**Background**

Campers and travellers who eat out of a bag or a car want real cutlery that fits in a pocket. Loose sets rattle and get separated, and most folding sets allow only one tool at a time. We want a folding cutlery multitool with a fork, a spoon, a knife and a can opener. Fork and knife must be usable together, one in each hand.

**Goals**

- Closed, it fits within 125 x 33 x 33 mm and weighs no more than 140 g.
- Fork and spoon are each at least 170 mm long in use, handle included. The knife has at least 50 mm of cutting edge.
- The opener works on steel food cans and crown caps.
- An open tool stays open against 3 N at its tip in the folding direction.
- Opening a tool, or folding it by a push at its tip, takes no more than 15 N, oiled or washed dry.
- Each tool draws itself home over the last 25 degrees, both opening and closing.
- An open tool's tip wobbles no more than 0.5 mm either way, across its flat.
- With the knife folded, a finger cannot touch its edge.
- Anything that separates for use stays together in a pocket and parts by hand with a straight pull of 10 to 30 N.

**Constraints**

- Loads in use: 10 N across the fork or spoon, 40 N on the knife's edge, 80 N on the opener.
- It is used outdoors with salty and acid food and washed by hand after each meal, without being taken apart. It must not rust.
- The handles are black, to suit the rest of the range.
- Volume is 10,000 sets a year.
- Factory cost aim: 18 euros a set, packed.

**Design reasoning**

**Two hands, one pocket**

Fork and knife have to work at the same time, so one frame with four tools is out. I split the handle into two halves that lie back to back. One carries fork and opener, the other spoon and knife, so each hand gets a handle of full length.

Within a half, the tools could stand on edge in slots, as in a pocket knife. A spoon bowl would then sit in a deep channel that nobody can wash. I lay the tools flat over an open plate instead, one pivoted at each end, 85 mm apart. The flat tool, opener or knife, lies just above the plate. The fork or spoon is cranked up beside its pivot and passes over it.

The spoon half sets the thickness: 3 mm of plate, 0.6 to the tool's underside, 4.8 up to the rim, 5.3 of bowl and 1.5 of steel make 15.2 mm. The fork half comes to 14.2, so the pair is 29.4 mm thick against 33.

Mass decides the plates. Each is a slot shape 111 x 26 x 3 mm, about 8.2 cm³ before holes. Two in steel would weigh 130 g and leave 10 g for everything else. In 6061-T6 they weigh 44 g, and they take black anodising.

**Holding a tool without a lock**

A lock would hold better, but a 15 N push at the tip could not fold it. A pivot clamped for friction would hold, yet it never draws a tool home. That leaves a slip joint, a spring pressing on cams at the tool's root.

3 N at the spoon's tip, 98.6 mm out, is 296 N mm. I use one double-ended spring per half, held at its middle, with an arm for each tool. The arm bends parallel to the plate, so the joint stays thin. The halves share one layout, so both use the same spring; the cost aim asks for that.

The arm is 2.8 mm wide and 34.2 mm from root to pivot. I estimate its largest lift at 1.36 mm: 0.7 of preload, the rest from the cams. A plain cantilever then sees 3 x 200,000 x 2.8 x 1.36 / (2 x 34.2²), about 980 MPa. 420 stainless at 44 to 50 HRC yields at roughly 1300. An arm 4 mm wide would reach 1400, so 2.8 stays.

That lift is all I have to spend. A long, gentle ramp would draw a tool home from far out but hold it weakly. I spend it on preload and a short ramp of 58 degrees, which drops into a notch in the tool. I estimate 93 N on a lever of 3.9 mm, about 360 N mm before cam and bush friction. A steeper ramp would hold more, but cutlery is washed until its cams are dry, and it would then come close to jamming.

Shut, a cam turns the tool against a hardened stop pin. Open, a shoulder on the tool butts against the spring's end. Cutting loads push that way, not toward folding. The worst is 80 N at the opener's lip: 80 x 43 / 8.5 is about 405 N along the spring. Two 1.5 mm spring pins locate the spring on the plate, and one alone carries 725 N in single shear. Two M2 screws hold it down.

**Tight tips, free pivots**

Wobble is end play magnified from the tang's bearing length to the tip. With 16 mm washers and a tail that ends 6.3 mm behind the pivot, that length is 14.3 mm. At 0.04 mm of play the spoon's tip moves 0.04 / 14.3 x 98.6, or 0.28 mm either way. Setting the screw by feel on 40,000 pivots a year would not hold that. So the screw is tightened home on a solid stack of washer, bush, washer and cap, and the tool turns on the bush. The tang is ground to 1.3 mm within 0.005, and the bush is 1.34 mm long within 0.01.

A barrel pressed in from the plate's back carries bush and screw. The stop pin's tip enters a hole in the cap, so a turning tool cannot twist the cap and loosen the screw.

**Covering the edge**

The folded knife's edge faces the spring and its spine swings out first. A rib on that half's plate, 1 mm wide and 2.5 high, follows the edge at 1.5 mm and runs past the point. The edge lies 1.15 mm below the rib's top. Apart from the rib the two plates are alike, so they share one outline and one set of holes. That also serves the cost.

**Bringing the halves together**

A sliding dovetail would need a catch and would collect food. I use two pairs of 8 x 2 mm magnets. Bare and 0.2 mm apart, I estimate them at 10 N a pair; under their covers they are 0.5 mm apart and give about 7.7, so a single pair would miss the lower limit. Magnets resist sliding poorly, so each plate also has one coned pin and one countersunk hole. The 3 mm plate leaves floors of 0.75 mm over the magnets and 0.8 over the pin holes.

**Making 10,000 sets**

The four tools are blanked from 1.5 mm strip of 420 stainless, which pays for its dies at this volume. Soft 304 would be cheaper to finish, but 10 N on one tine gives about 320 MPa at its root, and that would bend it for good. Fork and spoon are pressed to shape. All four have their cams milled, are hardened, and have bore and tang faces ground afterwards.

The springs are laser cut, because the arms are hardly wider than the 2.5 mm sheet is thick. They are then drilled, hardened and coated black by PVD, at under 200 °C to spare their temper. Their working faces are ground last, so the cams run on bare steel. Plates are milled, and caps turned and milled, from 6061; die-casting alloys anodise poorly. Barrels and locating pins are turned from 304, stop pins from 420 and bushes from phosphor bronze. The bronze washers are stamped. The magnets' covers are drawn from 0.15 mm strip of 316, which hardly turns magnetic. Screws, spring pins and magnets are bought in standard sizes.

Assembly starts at the back of each plate with two barrels and the locating pin, then the magnets in epoxy with their poles set by a fixture. While the epoxy is wet, a cover is pressed in over each magnet and centres it. From the face come the spring pins and stop pins, then the spring and its screws. With one arm held back, the flat tool's stack goes on and its screw is tightened. The cranked tool follows at the other end. The cams are oiled last, with food-safe oil.

**Check against the brief**

- Closed size: met, 111.6 x 28.6 x 29.4 mm against 125 x 33 x 33.
- Mass: met, about 124 g of 140.
- Length in use: met, fork 194 mm and spoon 197 mm, for 170. Cutting edge: met, about 64 mm, for 50.
- Fork and knife together: met, they are on separate halves.
- Cans and crown caps: to be tested.
- Use loads: to be tested. The sums above, and about 320 MPa in the opener's hook at 80 N, leave margin.
- Holding open at 3 N: to be tested. I estimate over 4 N at the spoon's tip when oiled. Nothing locks.
- 15 N to open or fold: missed when dry. Oiled, I estimate 4 to 6 N at a nail nick and 11 N to fold the opener. Dry, the opener may need 26 N or more, and so the knife 15.4. Both need gentler open cams of their own, to be tried dry: the opener has to hold only 3 x 43, or 129 N mm, the knife 218. The force to open a dry tool has still to be worked out, with the new shut cams.
- Drawing home over 25 degrees: missed. I estimate 8 degrees when oiled, and a dry tool must be pushed shut. This is the price of the hold, which only an open tool needs. So all four shut cams must get longer ramps, and a leaflet in each pack must say to push a dry knife home, as one left ajar bares its edge. Opening, the cams' 0.66 mm of lift at a mean 70 N, spread over 25 degrees, gives 0.66 x 70 / 0.44, or 105 N mm before friction. That is too little to hold fork, spoon or knife: would the buyer take 8 degrees there? The 105 N mm is short of the opener's 129 too, so the opener's ramp must be steeper where it holds.
- Wobble: met by calculation, 0.38 mm at the spoon with both tolerances at their worst, against 0.5.
- Covered edge: to be tested with a finger probe, and a soft one, as flesh can press into the gap; the rib covers heel to point. If either touches, the rib must be higher.
- Parting force: to be tested, estimated at 15 N through the magnets' covers. Whether the halves stay together in a pocket needs a trial too.
- Rust and hand washing: to be tested. Apart from the pivots' insides and the spring's seat, everything is open to rinsing, but the magnets' glue and plating are not meant for a dishwasher. A loose magnet could be swallowed, so each has a thin stainless cup pressed in over it. Should the glue fail, the cup's grip, which I estimate at 45 N, has to hold against a pull of 7.7; unglued samples must prove it. Salt water can also eat the aluminium beside steel and bronze where the anodising is broken, so whole halves need a salt test, and sealed joints if they pit.
- Black handles: met, the plates and caps by anodising and the springs by their coating, as bare steel would show along one side of each half. The screws are blackened; only small steel parts, such as the barrels' heads and the magnets' covers, stay bright.
- Volume: the processes suit 10,000 a year.
- Cost: not costed; parts, assembly and packing must be priced against the 18 euros before release. Shared springs, shared plate features and standard bought parts serve it.

Two more weak spots remain. The spring arm works near its limit, and the places of the spring-pin holes change its preload, so I hold those holes within a 0.04 mm zone. The 980 MPa leaves out their error, the notch at the arm's root and fatigue: these must be worked out, and springs cycled, before release. The tightest pair of tang and bush may keep only about 0.016 mm of play once the screw is tight; whether it still turns freely has to be tried on pairs made to that limit.

The new cams, open for opener and knife and shut for all four tools, have still to be worked out, and the model below doesn't have them. They hold up its release, and so does the buyer's answer on fork, spoon and knife.

design.py (build123d, millimetres) builds the pieces and their assembly, and ends with product, the parts list, where each made piece names the folder of its shop programs. Its other words: bodies: what moves as one, the first standing still; joins: how the copies of a body hold; joints: a tree, each at 0 in the pose drawn; holds_by: the pair that keeps a setting, or hand, or load; loose: taken away before the rest moves; stops: copies that meet at the end of a range; followers: pushed along until they touch; order: each copy with the way it comes from, and how far; show: about six seconds of the product at work; stands: false if it is held, hung or bolted down; limbs: a latch, tab or flap that bends as part of its piece; yearly: how many are made in a year; spec: the ratings, loads, sizes and flows of such a product; tolerances: datums, sizes and fits that matter, by piece.

FILE: design.py
from math import atan2, cos, degrees, hypot, radians, sin, tan

from build123d import *


# Plate: it lies along x with its back on z = 0 and the spring on its +y edge
PIVOT = 42.5  # from the middle to each pivot
PLATE_W, PLATE_T, PLATE_EDGE = 26, 3, 0.25
SEAT_D, HEAD_BORE, HEAD_DEPTH = 4, 6.5, 0.9  # seats for barrels and stop pins; the barrels' are counterbored
MAGNET_X, MAGNET_D, MAGNET_T, POCKET_D, MAGNET_SUNK = 18, 8, 2, 8.4, 0.25  # grade N42SH, for 150 C, bedded all round in epoxy
COVER_T, COVER_L, COVER_R = 0.15, 2, 0.25  # a drawn cup over each magnet, PRESS wider than the pocket; its skirt ends short of the floor, to leave room for epoxy
PIN_X, PIN_HOLE, PIN_IN, PIN_MOUTH = 35, 3, 2.2, 0.5  # blind holes for the locating pins; the one for the other half's is countersunk
PIN_NOSE, PIN_OUT, PIN_CONE = 2.9, 2, 0.7
PRESS = 0.04  # barrels and locating pins are turned so much over their holes, then knurled
GUARD_W, GUARD_H, GUARD_GAP, GUARD_PAST = 1, 2.5, 1.5, 3  # a rib that shields the folded knife's edge and runs on some degrees past its point

# Pivot: the screw is tightened home on cap, washer, bush, washer and plate; the tang turns on the bush
BORE, BUSH_D, END_PLAY = 5.5, 5.46, 0.04  # the bush is END_PLAY longer than the ground tang is thick
BUSH_BAND, TANG_BAND = 0.01, 0.005  # either way, on that length and that thickness, so that the screw never clamps a tang
JOURNAL_D, SPIGOT, RECESS = 3.96, 0.55, 0.7  # the barrel's end centres the cap
MOUTH_D, MOUTH_DEPTH = 2.7, 0.8  # the mouth clears the run-out of the screw's thread
HEAD_D, HEAD_T, SEAT_SUNK, LEAD_IN = 6, 0.8, 0.1, 0.2  # barrel
WASHER_D, WASHER_HOLE, WASHER_T, WASHER_FLAT, WASHER_CORNER = 16, 4.1, 0.7, 4.2, 1  # the flat clears spring and stop pin
STOP_X, STOP_D, STOP_FOOT, STOP_ROOT = 5.2, 2.48, 4.02, 0.3  # the hardened stop pin, on which a tool shuts; its foot is pressed through the plate
KEY_D, KEY_HOLE, KEY_DEPTH, KEY_IN = 1.58, 1.6, 1.1, 0.9  # the stop pin's slimmer tip is held in a close hole of the cap, and keys it
CAP_D, CAP_T, CAP_EDGE = 19.8, 2.2, 0.6
GROOVES, GROOVE_FIRST, GROOVE_PITCH, GROOVE_BALL, GROOVE_DEPTH = 4, 2.9, 1.7, 1.5, 0.22

# Screws: d, pitch, length, head, its height and socket are the standard's; hole, well and sunk give the seat
PIVOT_SCREW = dict(d=2.5, pitch=0.45, length=6, head=4.7, height=1.5, socket=2.4, hole=3, well=5, sunk=0)
SPRING_SCREW = dict(d=2, pitch=0.4, length=5, head=3.8, height=1.2, socket=1.75, hole=2.1, well=4, sunk=0.2)  # ISO 14581 M2 x 5, T6

# Tang: the same on all four tools. Two cams with a round tail between them; under the spring, each turns the tool against its stop
TOOL_T, TOOL_EDGE, SQUARE_R = 1.5, 0.4, 8.8  # within SQUARE_R the edges stay square, for the spring to bear on
TANG_T = 1.3  # within SQUARE_R both faces are ground to this, where the washers bear
TANG_R, TANG_FLAT = 6.3, 4.5
SHUT_CAM, OPEN_CAM = 32, 15  # degrees outboard of the pivot, as each meets the pad
SHUT_LEAD, OPEN_LEAD = 6, 22  # each cam stands so many degrees past the tail's end, and the open one rises above it
CAM_R, WAIST_X, NOTCH_X = 0.7, 0.5, 2.4  # the open cam is the wall of a notch, into which the pad drops
SHOULDER = 6.2  # open stop: it meets the spring's end
NECK_X, FLARE_X, FLARE_Y = 10.3, 7.6, 5.7

# Spring: a boss on two dowels and two screws, two arms, and a pad at each tang
SPRING_T, SPRING_EDGE, SPRING_BACK = 2.5, 0.2, 12.9
SCREW_X, SCREW_Y = 3.8, 10
DOWEL_D, DOWEL_L, DOWEL_WALL, DOWEL_CONE = 1.5, 4, 0.3, 0.5  # ISO 8750 coiled spring pins: they grip drilled holes and give to their spacing
DOWEL_X, DOWEL_Y, DOWEL_IN, DOWEL_DEPTH = 6.5, 11, 2.6, 1.6  # under the boss: so far in the plate, and the spring's blind hole
BOSS_X, BOSS_Y = 3.9, 7
ARM_ROOT, ARM_END, ARM_Y, END_SLOPE = 8.3, 33.8, 10.1, 24
STEP_X, STEP_Y = 35.8, 7.3
PAD_Y, KNEE, RAMP, ARCH_Y = 5.3, 2.3, 58, 7.9  # shut, a cam bears on the pad's flat; open, the other stands behind its ramp, which lets go even when washed dry; its foot is KNEE outboard of the pivot
BUTT_Y, BUTT_RELIEF = 8.5, 0.4  # the end is relieved below BUTT_Y, so that the shoulder bears nearer the arm's line
BUTT_PLAY = 0.08  # the ramp draws the shoulder on over this, so that an open tool has no play
PRELOAD = 0.7  # a free pad stands PRELOAD inside its fitted place

# Fork and spoon: each tool lies along +x from its pivot; side views are (x, z, radius) of the underside
NECK_W, SHANK_W, SPUR_X, SPUR_Y = 9, 9.6, 13.2, 11.3
FORK_L, FORK_NECK, FORK_HEAD = 96.2, 53.7, 57.6
TINES, TINE_ROOT, TINE_PITCH, TINE_W, TINE_TIP = 4, 60.3, 6.1, 3.1, 2.2
FORK_SIDE = [(10.9, 0, 3.75), (14.6, 2.2, 2.25), (51.5, 5.1, 20), (62.5, 9.2, 14), (FORK_L + 5, 8, 0)]
SPOON_L, BOWL_W, BOWL_L = 98.6, 28.6, 46
RIM_Z, BOWL_DEPTH, BOWL_BLEND = 4.8, 5.3, 3  # the rim clears the knife's cap
SPOON_SIDE = [(10.5, 0, 3.75), (13, 2.7, 2.25), (42, RIM_Z, 20), (SPOON_L + 5, RIM_Z, 0)]  # the crank clears the guard

# Opener and knife
SPINE, NOSE_X, NOSE_R, POINT_X = 10.4, 37, 13, 43
HOOK_Y, THROAT_X, THROAT_Y, THROAT_R = 3.6, 19, -1.9, 3.3
HOOK_X, LIP_X, LIP_Y, LIP_ANGLE = 26.8, 29, -1, 30  # the hook's tip, which goes under a can's seam, and the cutting lip
KNIFE_L, BELLY_CORNER, BELLY_R = 72.8, 60.3, 39
BLADE_Y, HEEL_X, EDGE_STOCK = 4.2, 12, 0.2
GRIND_ANGLE, EDGE_T, EDGE_ANGLE = 4, 0.4, 15  # a side: the main grind thins the blade to EDGE_T, then the edge is honed on
NICK_X, NICK_Y, NICK_R, NICK_DEPTH = 6.5, 2.2, 12, 0.6  # nail nick: a lens, rounded out of a rhombus of these half diagonals
OPENER_NICK = (33.6, -6.6, 24)  # x, y, angle
KNIFE_NICK = (38, -7.2, 0)

BUSH_L, TANG_SUNK = TANG_T + END_PLAY, (TOOL_T - TANG_T) / 2
STACK = 2 * WASHER_T + BUSH_L  # from the plate to the cap
SEAT_L, JOURNAL_L = PLATE_T - HEAD_DEPTH - SEAT_SUNK, SEAT_SUNK + STACK + SPIGOT
BUSH_Z, TOOL_Z, CAP_Z = PLATE_T + WASHER_T, PLATE_T + WASHER_T - TANG_SUNK, PLATE_T + STACK
STOP_Y, FOOT_L, STOP_L = TANG_FLAT + STOP_D / 2, PLATE_T - 2 * SEAT_SUNK, CAP_Z + KEY_IN - SEAT_SUNK
KEY_R, KEY_ANGLE = hypot(STOP_X, STOP_Y), degrees(atan2(STOP_X, STOP_Y))
KEY_L, KEY_CONE = KEY_IN + SEAT_SUNK, (STOP_D - KEY_D) / 2  # the cone under the tip lies between tang and cap
MID = TOOL_Z + RIM_Z + BOWL_DEPTH + TOOL_T  # height of the plates' backs over the floor
BOWL_X = SPOON_L - BOWL_L / 2
BELLY_TURN = degrees(atan2(BLADE_Y + SPINE, KNIFE_L - BELLY_CORNER))
BELLY_X, BELLY_Y = BELLY_CORNER - BELLY_R * tan(radians(BELLY_TURN / 2)), BLADE_Y - BELLY_R  # centre of the belly
EDGE_R, HONE_W = BELLY_R - EDGE_STOCK, EDGE_T / 2 / tan(radians(EDGE_ANGLE))
GUARD_R, GUARD_X = EDGE_R + GUARD_GAP + GUARD_W / 2, HEEL_X - PIVOT  # its middle line: the radius round the belly, and where it starts
END_X, END_CORNER = PIVOT + SHOULDER - BUTT_PLAY, PIVOT + SPRING_BACK * tan(radians(END_SLOPE / 2))
ARM_MID, FREE = (ARM_Y + SPRING_BACK) / 2, PRELOAD / (PIVOT - ARM_ROOT)  # a free arm leans in by FREE radians
UP = (Align.CENTER, Align.CENTER, Align.MIN)


def flipped(corners):
    return [(x, -y, r) for x, y, r in reversed(corners)]


def on_tail(angle, lead, radius):
    """A corner at this angle round the pivot, on a line that touches the tang's tail lead degrees away."""
    reach = TANG_R / cos(radians(lead))
    return reach * cos(radians(angle)), reach * sin(radians(angle)), radius


def nick(x, y, angle):
    c, s = cos(radians(angle)), sin(radians(angle))
    return [(x + u * c - v * s, y + u * s + v * c, r) for u, v, r in ((NICK_X, 0, 0.8), (0, NICK_Y, NICK_R), (-NICK_X, 0, 0.8), (0, -NICK_Y, NICK_R))]


def tine(k):
    y = (k - (TINES - 1) / 2) * TINE_PITCH
    gap_r = (TINE_PITCH - TINE_W) / 2 - 0.1
    first = (FORK_HEAD, y - TINE_W / 2, 5.5) if k == 0 else (TINE_ROOT, y - TINE_W / 2, gap_r)
    last = (FORK_HEAD, y + TINE_W / 2, 5.5) if k == TINES - 1 else (TINE_ROOT, y + TINE_W / 2, gap_r)
    return [first, (FORK_L, y - TINE_TIP / 2, 1), (FORK_L, y + TINE_TIP / 2, 1), last]


# Outlines, as corners (x, y, radius). The spring bears on a tang's +y side; fork and spoon, at the plate's other end, are of the other hand.
TAIL_FROM, TAIL_TO = 90 + SHUT_CAM + SHUT_LEAD, 270 + OPEN_CAM - OPEN_LEAD
TAIL = [on_tail(90 + SHUT_CAM, SHUT_LEAD, CAM_R), on_tail((TAIL_FROM + TAIL_TO) / 2, (TAIL_TO - TAIL_FROM) / 2, TANG_R),
        on_tail(270 + OPEN_CAM, OPEN_LEAD, CAM_R)]
TANG = [(FLARE_X, FLARE_Y, 0.8), (FLARE_X - 1, TANG_FLAT, 0.8), (WAIST_X, TANG_FLAT, 5), *TAIL, (NOTCH_X, -TANG_FLAT, 0.8), (SHOULDER, -TANG_FLAT, 0.8)]
NECK = [(NECK_X, NECK_W / 2, 6), *TANG, (SHOULDER, -SPUR_Y, 1.1), (SPUR_X, -NECK_W / 2, 5)]
FORK = flipped([*NECK, (FORK_NECK, -SHANK_W / 2, 4), *(c for k in range(TINES) for c in tine(k)), (FORK_NECK, SHANK_W / 2, 4)])
SPOON_SHANK = flipped([*NECK, (BOWL_X, -SHANK_W / 2, 0), (BOWL_X, SHANK_W / 2, 0)])
THROAT = [(LIP_X - 1, THROAT_Y - THROAT_R, 3), (THROAT_X, THROAT_Y - THROAT_R, THROAT_R - 0.1), (THROAT_X, THROAT_Y + THROAT_R, THROAT_R - 0.1)]
HOOK = [(HOOK_X - 2.5, THROAT_Y + THROAT_R, 2), (HOOK_X, 0, 0.5), (HOOK_X - 1, HOOK_Y, 3)]
OPENER = [(NECK_X, HOOK_Y, 4), *TANG, (SHOULDER, -SPINE, 0.75), (NOSE_X, -SPINE, NOSE_R), (POINT_X, LIP_Y, 0.75), (LIP_X + 3, LIP_Y, 2), *THROAT, *HOOK]
KNIFE = [(NECK_X, BLADE_Y, 4), *TANG, (SHOULDER, -SPINE, 0.75), (KNIFE_L, -SPINE, 0.4), (BELLY_CORNER, BLADE_Y, BELLY_R)]
PAD = [(ARM_END, ARM_Y, 5), (STEP_X, STEP_Y, 0.9), (PIVOT - STOP_X, ARCH_Y, 1.3), (PIVOT + KNEE - (ARCH_Y - PAD_Y) / tan(radians(RAMP)), ARCH_Y, 1.3),
       (PIVOT + KNEE, PAD_Y, CAM_R), (END_X - BUTT_RELIEF, PAD_Y, 0.75), (END_X, BUTT_Y, 5),
       (END_X, SPRING_BACK - (END_X - END_CORNER) * tan(radians(END_SLOPE)), 0.5), (END_CORNER, SPRING_BACK, SPRING_BACK)]
FREE_PAD = [(x + FREE * (y - ARM_MID), y - FREE * (x - ARM_ROOT), r) for x, y, r in PAD]
ARM = [(BOSS_X, BOSS_Y, 8), (ARM_ROOT, ARM_Y, 4), *FREE_PAD, (ARM_ROOT, SPRING_BACK, 100)]
SPRING = [*ARM, *((-x, y, r) for x, y, r in reversed(ARM))]


def outline(corners):
    with BuildSketch() as shape:
        Polygon(*(c[:2] for c in corners), align=None)
        for x, y, r in corners:
            if r:
                fillet(shape.vertices().sort_by_distance((x, y, 0))[0], r)
    return shape.sketch


def rim_edges(part):
    """The edges where the cut walls of a sheet piece meet its two faces."""
    walls = part.faces().filter_by(lambda f: abs(f.normal_at().Z) < 0.01)
    return walls.edges().filter_by(Axis.Z, reverse=True)


def seat_depth(screw):
    """From the face down to the point of a countersunk head's cone."""
    return screw["sunk"] + screw["height"] + screw["d"] / 2


def screw_seat(screw):
    """The hole for a countersunk screw, down from z = 0: a well for the head's rim, the cone, the clearance."""
    r, well, depth = screw["hole"] / 2, screw["well"] / 2, seat_depth(screw)
    with BuildPart() as seat:
        with BuildSketch(Plane.XZ):
            Polygon((0, 0), (0, -screw["length"]), (r, -screw["length"]), (r, r - depth), (well, well - depth), (well, 0), align=None)
        revolve(axis=Axis.Z)
    return seat.part


def make_plate():
    with BuildPart() as plate:
        with BuildSketch():
            SlotCenterToCenter(2 * PIVOT, PLATE_W)
        extrude(amount=PLATE_T)
        chamfer(plate.edges().filter_by(Plane.XY), PLATE_EDGE)
        back = Plane.XY.rotated((180, 0, 0))
        with Locations(back):
            with GridLocations(2 * PIVOT, 0, 2, 1):
                CounterBoreHole(SEAT_D / 2, HEAD_BORE / 2, HEAD_DEPTH)
            with GridLocations(2 * MAGNET_X, 0, 2, 1):
                Hole(POCKET_D / 2, MAGNET_T + MAGNET_SUNK)
            with Locations((PIN_X, 0)):
                Hole(PIN_HOLE / 2, PIN_IN)
            with Locations((-PIN_X, 0)):
                CounterSinkHole(PIN_HOLE / 2, PIN_HOLE / 2 + PIN_MOUTH, PIN_IN, 90)
        with Locations((SCREW_X, SCREW_Y), (-SCREW_X, SCREW_Y)):
            Hole(SPRING_SCREW["d"] / 2)  # M2
        with Locations((DOWEL_X, DOWEL_Y), (-DOWEL_X, DOWEL_Y)):
            Hole(DOWEL_D / 2)
        with Locations((PIVOT - STOP_X, STOP_Y), (STOP_X - PIVOT, STOP_Y)):
            Hole(SEAT_D / 2)
    return plate.part


def make_guard_plate():
    """The plate of knife and spoon"""
    with BuildPart() as plate:
        add(make_plate())
        with BuildSketch(Plane.XY.offset(PLATE_T)):
            with BuildLine():
                belly = CenterArc((BELLY_X - PIVOT, BELLY_Y), GUARD_R, 90, -BELLY_TURN - GUARD_PAST)
                Line((GUARD_X, BELLY_Y + GUARD_R), belly @ 0)
                offset(amount=GUARD_W / 2)
            make_face()
        extrude(amount=GUARD_H, dir=(0, 0, 1))
        chamfer(plate.faces().sort_by(Axis.Z)[-1].edges(), PLATE_EDGE)
    return plate.part


def make_spring():
    """As made, with its arms free; fitted, the tangs bend them out by PRELOAD."""
    with BuildPart() as spring:
        extrude(outline(SPRING), SPRING_T, dir=(0, 0, 1))
        fillet(rim_edges(spring.part), SPRING_EDGE)
        with Locations((SCREW_X, SCREW_Y, SPRING_T), (-SCREW_X, SCREW_Y, SPRING_T)):
            add(screw_seat(SPRING_SCREW), mode=Mode.SUBTRACT)
        with Locations((DOWEL_X, DOWEL_Y), (-DOWEL_X, DOWEL_Y)):
            Hole(DOWEL_D / 2, DOWEL_DEPTH)
    return spring.part


def cranked(side, lift):
    """All that lies below a cranked tool's underside (lift 0) or its top (lift TOOL_T)."""
    with BuildPart() as form:
        with BuildSketch(Plane.XZ):
            add(outline([(-2 * TANG_R, -10, 0), (side[-1][0], -10, 0), *reversed(side), (-2 * TANG_R, 0, 0)]))
            if lift:
                offset(amount=lift)
        extrude(amount=BOWL_W / 2 + 6, both=True)
    return form.part


def fork_form(lift):
    return cranked(FORK_SIDE, lift)


def spoon_form(lift):
    """The crank with the bowl on it: the cap of an ellipsoid, blended into the sheet."""
    half_w = BOWL_W / 2 + 0.2
    across = (half_w**2 + BOWL_DEPTH**2) / (2 * BOWL_DEPTH)
    along = across * BOWL_L / BOWL_W
    with BuildPart() as bowl:
        with BuildSketch(Plane.XY.offset(RIM_Z + BOWL_DEPTH + TOOL_T - across)):
            with Locations((BOWL_X, 0)):
                Ellipse(along - TOOL_T + lift, across - TOOL_T + lift)
            split(bisect_by=Plane.XZ)
        revolve(axis=Axis((0, 0, RIM_Z + BOWL_DEPTH + TOOL_T - across), (1, 0, 0)), revolution_arc=-180)
        split(bisect_by=Plane.XY.offset(RIM_Z - 1))
    with BuildPart() as form:
        add(cranked(SPOON_SIDE, lift))
        add(bowl.part)
        fillet(form.edges(Select.NEW), BOWL_BLEND + TOOL_T - lift)
    return form.part


def spoon_plan():
    with BuildSketch() as plan:
        add(outline(SPOON_SHANK))
        with Locations((BOWL_X, 0)):
            Ellipse(BOWL_L / 2, BOWL_W / 2)
        fillet(plan.vertices().sort_by_distance((BOWL_X - BOWL_L / 2, 0, 0))[:2], 6)
    return plan.sketch


def pivot_seat():
    """What is taken from a tang: the bore, and a shallow round on each face for a washer."""
    with BuildPart() as seat:
        Cylinder(BORE / 2, TOOL_T, align=UP)
        with Locations((0, 0, 0), (0, 0, TOOL_T)):
            Cylinder(SQUARE_R, 2 * TANG_SUNK)
    return seat.part


def finished(blank):
    """A tool with its edges rounded, but for those of the tang, and its pivot hole."""
    hub = Cylinder(SQUARE_R, 4 * TOOL_T, mode=Mode.PRIVATE)
    with BuildPart() as tool:
        add(blank)
        fillet(rim_edges(tool.part), TOOL_EDGE)
        add(hub, mode=Mode.SUBTRACT)
        add(blank & hub)
        add(pivot_seat(), mode=Mode.SUBTRACT)
    return tool.part


def pressed_tool(plan, form):
    with BuildPart() as tool:
        add(form(TOOL_T))
        add(form(0), mode=Mode.SUBTRACT)
        extrude(Pos(0, 0, -1) * plan, MID, dir=(0, 0, 1), mode=Mode.INTERSECT)
    return finished(tool.part)


def make_fork():
    return pressed_tool(outline(FORK), fork_form)


def make_spoon():
    return pressed_tool(spoon_plan(), spoon_form)


def make_opener():
    width = TOOL_T / tan(radians(LIP_ANGLE))
    with BuildPart() as opener:
        add(finished(extrude(outline(OPENER), TOOL_T, dir=(0, 0, 1), mode=Mode.PRIVATE)))
        extrude(Pos(0, 0, TOOL_T) * outline(nick(*OPENER_NICK)), NICK_DEPTH, dir=(0, 0, -1), mode=Mode.SUBTRACT)
        with BuildSketch(Plane.YZ.offset(LIP_X)):  # bevel of the lip
            with Locations((LIP_Y - TOOL_EDGE, 0)):
                Polygon((width, -TOOL_T), (width, 2 * TOOL_T), (-2 * width, 2 * TOOL_T), align=None)
        extrude(amount=POINT_X - LIP_X, mode=Mode.SUBTRACT)
    return opener.part


def make_knife():
    width = (TOOL_T - EDGE_T) / 2 / tan(radians(GRIND_ANGLE)) + HONE_W
    with BuildPart() as knife:
        extrude(outline(KNIFE), TOOL_T, dir=(0, 0, 1))
        add(pivot_seat(), mode=Mode.SUBTRACT)
        extrude(Pos(0, 0, TOOL_T) * outline(nick(*KNIFE_NICK)), NICK_DEPTH, dir=(0, 0, -1), mode=Mode.SUBTRACT)
        with BuildSketch(Plane.YZ.offset(BELLY_X), mode=Mode.PRIVATE) as bevels:
            side = [(-HONE_W, EDGE_T / 2), (-width, TOOL_T / 2), (-width, TOOL_T), (2, TOOL_T)]
            with Locations((BLADE_Y - EDGE_STOCK, TOOL_T / 2)):
                Polygon((0, 0), *((y, -z) for y, z in side), *reversed(side), align=None)
        extrude(bevels.sketch, BELLY_X - HEEL_X, dir=(-1, 0, 0), mode=Mode.SUBTRACT)
        revolve(bevels.sketch, Axis((BELLY_X, BELLY_Y, 0), (0, 0, -1)), BELLY_TURN + 10, mode=Mode.SUBTRACT)
    return knife.part


def make_cap():
    with BuildPart() as cap:
        Cylinder(CAP_D / 2, CAP_T, align=UP)
        fillet(cap.edges().sort_by(Axis.Z)[-1], CAP_EDGE)
        chamfer(cap.edges().sort_by(Axis.Z)[0], LEAD_IN)
        with Locations((0, 0, CAP_T + GROOVE_BALL / 2 - GROOVE_DEPTH)):
            for k in range(GROOVES):
                Torus(GROOVE_FIRST + k * GROOVE_PITCH, GROOVE_BALL / 2, mode=Mode.SUBTRACT)
        with Locations((0, 0, CAP_T)):
            add(screw_seat(PIVOT_SCREW), mode=Mode.SUBTRACT)
        Hole(SEAT_D / 2, RECESS)
        with Locations((KEY_R, 0)):
            Hole(KEY_HOLE / 2, KEY_DEPTH)
    return cap.part

def make_barrel():
    """z = 0 is the underside of the head, which bears in the plate's counterbore."""
    seat, journal, top = (SEAT_D + PRESS) / 2, JOURNAL_D / 2, SEAT_L + JOURNAL_L  # the seat is knurled
    with BuildPart() as barrel:
        with BuildSketch(Plane.XZ):
            Polygon((0, -HEAD_T), (HEAD_D / 2, -HEAD_T), (HEAD_D / 2, 0), (seat, 0), (seat, SEAT_L - LEAD_IN), (journal, SEAT_L),
                    (journal, top - LEAD_IN), (journal - LEAD_IN, top), (0, top), align=None)
        revolve(axis=Axis.Z)
        with Locations((0, 0, SEAT_L + JOURNAL_L)):
            CounterBoreHole(PIVOT_SCREW["d"] / 2, MOUTH_D / 2, MOUTH_DEPTH)  # M2.5
    return barrel.part


def make_bush():
    with BuildPart() as bush:
        Cylinder(BUSH_D / 2, BUSH_L, align=UP)
        Hole(SEAT_D / 2)
    return bush.part


def make_washer():
    with BuildPart() as washer:
        with BuildSketch() as plan:
            Circle(WASHER_D / 2)
            split(bisect_by=Plane.XZ.offset(-WASHER_FLAT))
            fillet(plan.vertices().group_by(Axis.Y)[-1], WASHER_CORNER)
        extrude(amount=WASHER_T)
        Hole(WASHER_HOLE / 2)
    return washer.part

def countersunk_screw(d, pitch, length, head, height, socket, **_):
    """Countersunk, with a six-lobe socket; z = 0 is the top of the head."""
    with BuildPart() as screw:
        with BuildSketch(Plane.XZ):
            Polygon((0, 0), (0, -length), (d / 2 - pitch / 2, -length), (d / 2, pitch / 2 - length),
                    (d / 2, -height), (head / 2, (head - d) / 2 - height), (head / 2, 0), align=None)
        revolve(axis=Axis.Z)
        with BuildSketch() as lobes:
            Circle(socket / 2)
            with PolarLocations(0.54 * socket, 6):
                Circle(0.18 * socket, mode=Mode.SUBTRACT)
            fillet(lobes.vertices(), 0.06 * socket)
        extrude(amount=-0.4 * d, mode=Mode.SUBTRACT)
    return screw.part


def make_pivot_screw():
    return countersunk_screw(**PIVOT_SCREW)


def make_spring_screw():
    return countersunk_screw(**SPRING_SCREW)


def make_magnet():
    with BuildPart() as magnet:
        Cylinder(MAGNET_D / 2, MAGNET_T, align=UP)
        chamfer(magnet.edges().filter_by(GeomType.CIRCLE), 0.15)
    return magnet.part


def make_cover():
    """z = 0 is the closed end, which looks out of the plate's back."""
    skirt = (POCKET_D + PRESS) / 2
    with BuildPart() as cover:
        with BuildSketch(Plane.XZ):
            add(outline([(0, 0, 0), (skirt, 0, COVER_R), (skirt, COVER_L, 0.05), (skirt - COVER_T, COVER_L, 0),
                         (skirt - COVER_T, COVER_T, COVER_R - COVER_T), (0, COVER_T, 0)]))
        revolve(axis=Axis.Z)
    return cover.part


def make_dowel():
    """As fitted; its coils are drawn as one wall"""
    r, bore, end = DOWEL_D / 2, DOWEL_D / 2 - DOWEL_WALL, (DOWEL_D - DOWEL_WALL) / 2
    with BuildPart() as dowel:
        with BuildSketch(Plane.XZ):
            Polygon((bore, 0), (end, 0), (r, DOWEL_CONE), (r, DOWEL_L - DOWEL_CONE), (end, DOWEL_L), (bore, DOWEL_L), align=None)
        revolve(axis=Axis.Z)
    return dowel.part


def make_stop_pin():
    """z = 0 is the foot's end, SEAT_SUNK inside the plate's back."""
    foot, post, tip = STOP_FOOT / 2, STOP_D / 2, KEY_D / 2
    with BuildPart() as pin:
        with BuildSketch(Plane.XZ):
            add(outline([(0, 0, 0), (foot - LEAD_IN, 0, 0), (foot, LEAD_IN, 0), (foot, FOOT_L, 0), (post, FOOT_L, STOP_ROOT),
                         (post, STOP_L - KEY_L - KEY_CONE, 0), (tip, STOP_L - KEY_L, 0), (tip, STOP_L - LEAD_IN, 0), (tip - LEAD_IN, STOP_L, 0), (0, STOP_L, 0)]))
        revolve(axis=Axis.Z)
    return pin.part


def make_pin():
    """z = 0 is the plate's back."""
    nose, seat = PIN_NOSE / 2, (PIN_HOLE + PRESS) / 2  # the seat is knurled
    with BuildPart() as pin:
        with BuildSketch(Plane.XZ):
            Polygon((0, -PIN_OUT), (nose - PIN_CONE, -PIN_OUT), (nose, PIN_CONE - PIN_OUT), (nose, 0), (seat, LEAD_IN),
                    (seat, PIN_IN - LEAD_IN), (seat - LEAD_IN, PIN_IN), (0, PIN_IN), align=None)
        revolve(axis=Axis.Z)
    return pin.part


if __name__ == "__main__":
    spring, cap, barrel, bush, washer = make_spring(), make_cap(), make_barrel(), make_bush(), make_washer()
    pivot_screw, spring_screw, magnet, cover = make_pivot_screw(), make_spring_screw(), make_magnet(), make_cover()
    pin, dowel, stop_pin = make_pin(), make_dowel(), make_stop_pin()
    halves = [Pos(0, 0, MID) * Rot(0, 0, 90) * Rot(0, turn, 0) for turn in (0, 180)]  # along y, back to back, the springs toward -x
    pivots = [half * Pos(x, 0, 0) for half in halves for x in (PIVOT, -PIVOT)]  # fork, opener, spoon, knife
    keys = [at * Rot(0, 0, 90 + end * KEY_ANGLE) for at, end in zip(pivots, (1, -1, 1, -1))]  # x points to the stop pin
    assembly = Compound(children=[
        halves[0] * make_plate(),  # Plate-1
        halves[1] * make_guard_plate(),  # Guard plate-1
        *[half * Pos(0, 0, PLATE_T) * spring for half in halves],  # Spring
        *[half * Pos(x, SCREW_Y, PLATE_T + SPRING_T - SPRING_SCREW["sunk"]) * spring_screw for half in halves for x in (SCREW_X, -SCREW_X)],  # Spring screw
        *[half * Pos(x, DOWEL_Y, PLATE_T - DOWEL_IN) * dowel for half in halves for x in (DOWEL_X, -DOWEL_X)],  # Dowel
        *[half * Pos(x, 0, MAGNET_SUNK) * magnet for half in halves for x in (MAGNET_X, -MAGNET_X)],  # Magnet
        *[half * Pos(x, 0, MAGNET_SUNK - COVER_T) * cover for half in halves for x in (MAGNET_X, -MAGNET_X)],  # Cover
        *[half * Pos(PIN_X, 0, 0) * pin for half in halves],  # Pin
        *[at * Pos(0, 0, HEAD_DEPTH) * barrel for at in pivots],  # Barrel
        *[at * Pos(KEY_R, 0, SEAT_SUNK) * stop_pin for at in keys],  # Stop pin
        *[at * Pos(0, 0, z) * washer for z in (PLATE_T, BUSH_Z + BUSH_L) for at in pivots],  # Washer
        *[at * Pos(0, 0, BUSH_Z) * bush for at in pivots],  # Bush
        *[at * Pos(0, 0, CAP_Z) * cap for at in keys],  # Cap
        *[at * Pos(0, 0, CAP_Z + CAP_T) * pivot_screw for at in pivots],  # Pivot screw
        pivots[0] * Pos(0, 0, TOOL_Z) * Rot(0, 0, 180) * make_fork(),  # Fork-1
        pivots[1] * Pos(0, 0, TOOL_Z) * make_opener(),  # Opener-1
        pivots[2] * Pos(0, 0, TOOL_Z) * Rot(0, 0, 180) * make_spoon(),  # Spoon-1
        pivots[3] * Pos(0, 0, TOOL_Z) * make_knife(),  # Knife-1
    ])


def thread(screw):
    return [{"male": True, "d": screw["d"], "pitch": screw["pitch"], "from": [0, 0, -screw["height"]], "to": [0, 0, -screw["length"]]}]


def copies(name, *numbers):
    return [f"{name}-{n}" for n in numbers]


def half_steps(n, up, low, high):
    """Builds half n (1 or 2), whose face looks along up: the spring, the low tool, then the cranked one over it."""
    a, b = 2 * n - 1, 2 * n
    face, back = {"from": [0, 0, up], "travel": 20}, {"from": [0, 0, -up], "travel": 10}
    stacks = [c for k, tool in ((b, low), (a, high)) for c in (f"Washer-{k}", f"Bush-{k}", tool, f"Washer-{k + 4}", f"Cap-{k}", f"Pivot screw-{k}")]
    return [{"put": [PLATES[n]]}, {"put": [*copies("Barrel", a, b), f"Pin-{n}"], **back}, {"put": copies("Magnet", a, b), **back}, {"put": copies("Cover", a, b), **back},
            {"put": [*copies("Dowel", a, b), *copies("Stop pin", a, b)], **face},
            {"put": [f"Spring-{n}"], **face}, {"put": copies("Spring screw", a, b), **face}, *({"put": [c], **face} for c in stacks)]


PLATES = {1: "Plate-1", 2: "Guard plate-1"}
# Each tool, in the order of the pivots: its half, its spring, the end of the product and the end of the spring where it turns
TOOLS = {"fork": ("fork half", "Spring-1", 1, 1), "opener": ("fork half", "Spring-1", -1, -1),
         "spoon": ("spoon half", "Spring-2", -1, 1), "knife": ("spoon half", "Spring-2", 1, -1)}
ARM_BOX = {1: [[ARM_ROOT, 0, -1], [END_X + 1, PLATE_W, SPRING_T + 1]], -1: [[-END_X - 1, 0, -1], [-ARM_ROOT, PLATE_W, SPRING_T + 1]]}
STEEL, ALUMINIUM = "stainless steel 420", "aluminium 6061-T6"
ON_BUSH, ON_TANG = (SEAT_D + BUSH_D) / 4, -(BORE / 2 + TANG_R) / 2  # where their faces are gauged

product = {
    "name": "Folding cutlery multitool",
    "yearly": 10000,
    "pieces": {
        "Plate": {"folder": "plate", "material": ALUMINIUM, "finish": "black anodised"},
        "Guard plate": {"folder": "guard_plate", "material": ALUMINIUM, "finish": "black anodised"},
        "Cap": {"folder": "cap", "material": ALUMINIUM, "finish": "black anodised"},
        "Spring": {"folder": "spring", "material": STEEL, "finish": "blackened steel"},
        **{t.title(): {"folder": t, "material": STEEL, "finish": "polished stainless steel"} for t in TOOLS},
        "Barrel": {"folder": "barrel", "material": "stainless steel 304", "finish": "stainless steel"},
        "Bush": {"folder": "bush", "material": "phosphor bronze", "finish": "bronze"},
        "Washer": {"folder": "washer", "material": "phosphor bronze", "finish": "bronze"},
        "Pivot screw": {"bought": "ISO 14581 countersunk screw M2.5x6, T8, A2-70 blackened, with locking patch", "material": "stainless steel 304", "finish": "blackened steel", "threads": thread(PIVOT_SCREW)},
        "Spring screw": {"bought": "ISO 14581 countersunk screw M2x5, T6, A4-80 blackened, with locking patch", "material": "stainless steel 316", "finish": "blackened steel", "threads": thread(SPRING_SCREW)},
        "Magnet": {"bought": f"MAGNET {MAGNET_D}x{MAGNET_T}", "finish": "nickel"},  # the two of a plate show opposite poles
        "Cover": {"folder": "cover", "material": "stainless steel 316", "finish": "stainless steel"},
        "Dowel": {"bought": f"coiled spring pin ISO 8750 {DOWEL_D} x {DOWEL_L}, standard duty, 1.45 kN", "material": STEEL, "finish": "stainless steel"},
        "Stop pin": {"folder": "stop_pin", "material": STEEL, "finish": "stainless steel"},
        "Pin": {"folder": "pin", "material": "stainless steel 304", "finish": "stainless steel"},
    },
    "bodies": {
        "spoon half": [PLATES[2]],
        "fork half": [PLATES[1], "Spring-1", "Pin-1", *copies("Washer", 1, 2, 5, 6),
                      *(c for name in ("Spring screw", "Dowel", "Magnet", "Cover", "Barrel", "Stop pin", "Bush", "Cap", "Pivot screw") for c in copies(name, 1, 2))],
        **{t: [f"{t.title()}-1"] for t in TOOLS},
    },
    "joins": [*([f"{name}-{n}", PLATES[(n + 1) // 2], how] for n in (1, 2, 3, 4)
                for name, how in (("Barrel", "press"), ("Stop pin", "press"), ("Dowel", "press"), ("Magnet", "glue"), ("Cover", "press"))),
              *([f"Pin-{n}", plate, "press"] for n, plate in PLATES.items())],
    "joints": [
        {"name": "part", "type": "slide", "on": "spoon half", "moves": "fork half", "at": [0, PIN_X, MID], "axis": [0, 0, 1], "range": [0, 30],
         "loose": True, "holds_by": ["Magnet-1", "Magnet-4"]},  # both pairs of magnets hold it, and it comes right off; the tools also open with it on
        *({"name": t, "type": "hinge", "on": half, "moves": t, "at": [0, end * PIVOT, MID], "axis": [0, 0, end], "range": [0, 180],
           "holds_by": [f"{t} arm", f"{t.title()}-1"]} for t, (half, _, end, _) in TOOLS.items()),
    ],
    "limbs": [{"name": f"{t} arm", "of": spring, "box": ARM_BOX[arm],
               "at": [-ARM_MID, end * ARM_ROOT, MID + end * arm * (PLATE_T + SPRING_T / 2)], "axis": [0, 0, end], "range": [0, 2.4]} for t, (_, spring, end, arm) in TOOLS.items()],
    "followers": [{"joint": f"{t} arm", "between": [f"{t} arm", f"{t.title()}-1"], "toward": -1} for t in TOOLS],
    "stops": [{"joint": "part", "at": 0, "between": [*PLATES.values()]},
              *({"joint": t, "at": at, "between": [f"{t.title()}-1", stop]} for n, t in enumerate(TOOLS, 1) for at, stop in ((0, f"Stop pin-{n}"), (180, f"{t} arm")))],
    "order": [*half_steps(2, -1, "Knife-1", "Spoon-1"), {"group": "fork half", "steps": half_steps(1, 1, "Opener-1", "Fork-1")},
              {"put": ["@fork half"], "from": [0, 0, 1], "travel": 20}],
    "show": [{"move": {"part": 30}, "seconds": 1}, {"move": {"fork": 180, "spoon": 180}, "seconds": 1.5}, {"move": {"opener": 180, "knife": 180}, "seconds": 1.5},
             {"move": {"opener": 0, "knife": 0}, "seconds": 1}, {"move": {"fork": 0, "spoon": 0}, "seconds": 1}, {"move": {"part": 0}, "seconds": 0.7}],
    # The dowels' holes set the preload: the plate's are placed from its pivots, and the spring is ground from its own
    "tolerances": {"Spring": {"datums": [[0, SCREW_Y, 0], *([x, DOWEL_Y, DOWEL_DEPTH / 2] for x in (DOWEL_X, -DOWEL_X))]},
                   **{name: {"features": [{"at": [x, DOWEL_Y, PLATE_T / 2], "position": 0.04} for x in (DOWEL_X, -DOWEL_X)]} for name in ("Plate", "Guard plate")},
                   # The bush's length and the tang's thickness set the end play; each is gauged from face to face
                   "Bush": {"features": [{"at": [ON_BUSH, 0, 0], "place": BUSH_BAND}]},
                   **{t.title(): {"datums": [[ON_TANG, 0, TANG_SUNK], [0, 0, TOOL_T / 2]],
                                  "features": [{"at": [ON_TANG, 0, TANG_SUNK + TANG_T], "place": TANG_BAND}]} for t in TOOLS}},
    "stands": False,  # held in the hand
    "spec": {"size": [29.4, 111.6, 29.1], "grams": 124.2,
             "loads": [{"on": "Fork-1", "newtons": 10, "way": [0, 0, 1], "at": [TINE_PITCH / 2, -PIVOT, MID + TOOL_Z + FORK_SIDE[-1][1] + 1]},
                       {"on": "Spoon-1", "newtons": 10, "way": [0, 0, -1], "at": [0, BOWL_X - PIVOT, TOOL_T]},
                       {"joint": "knife", "newtons": 40}, {"joint": "opener", "newtons": 80}]},
}
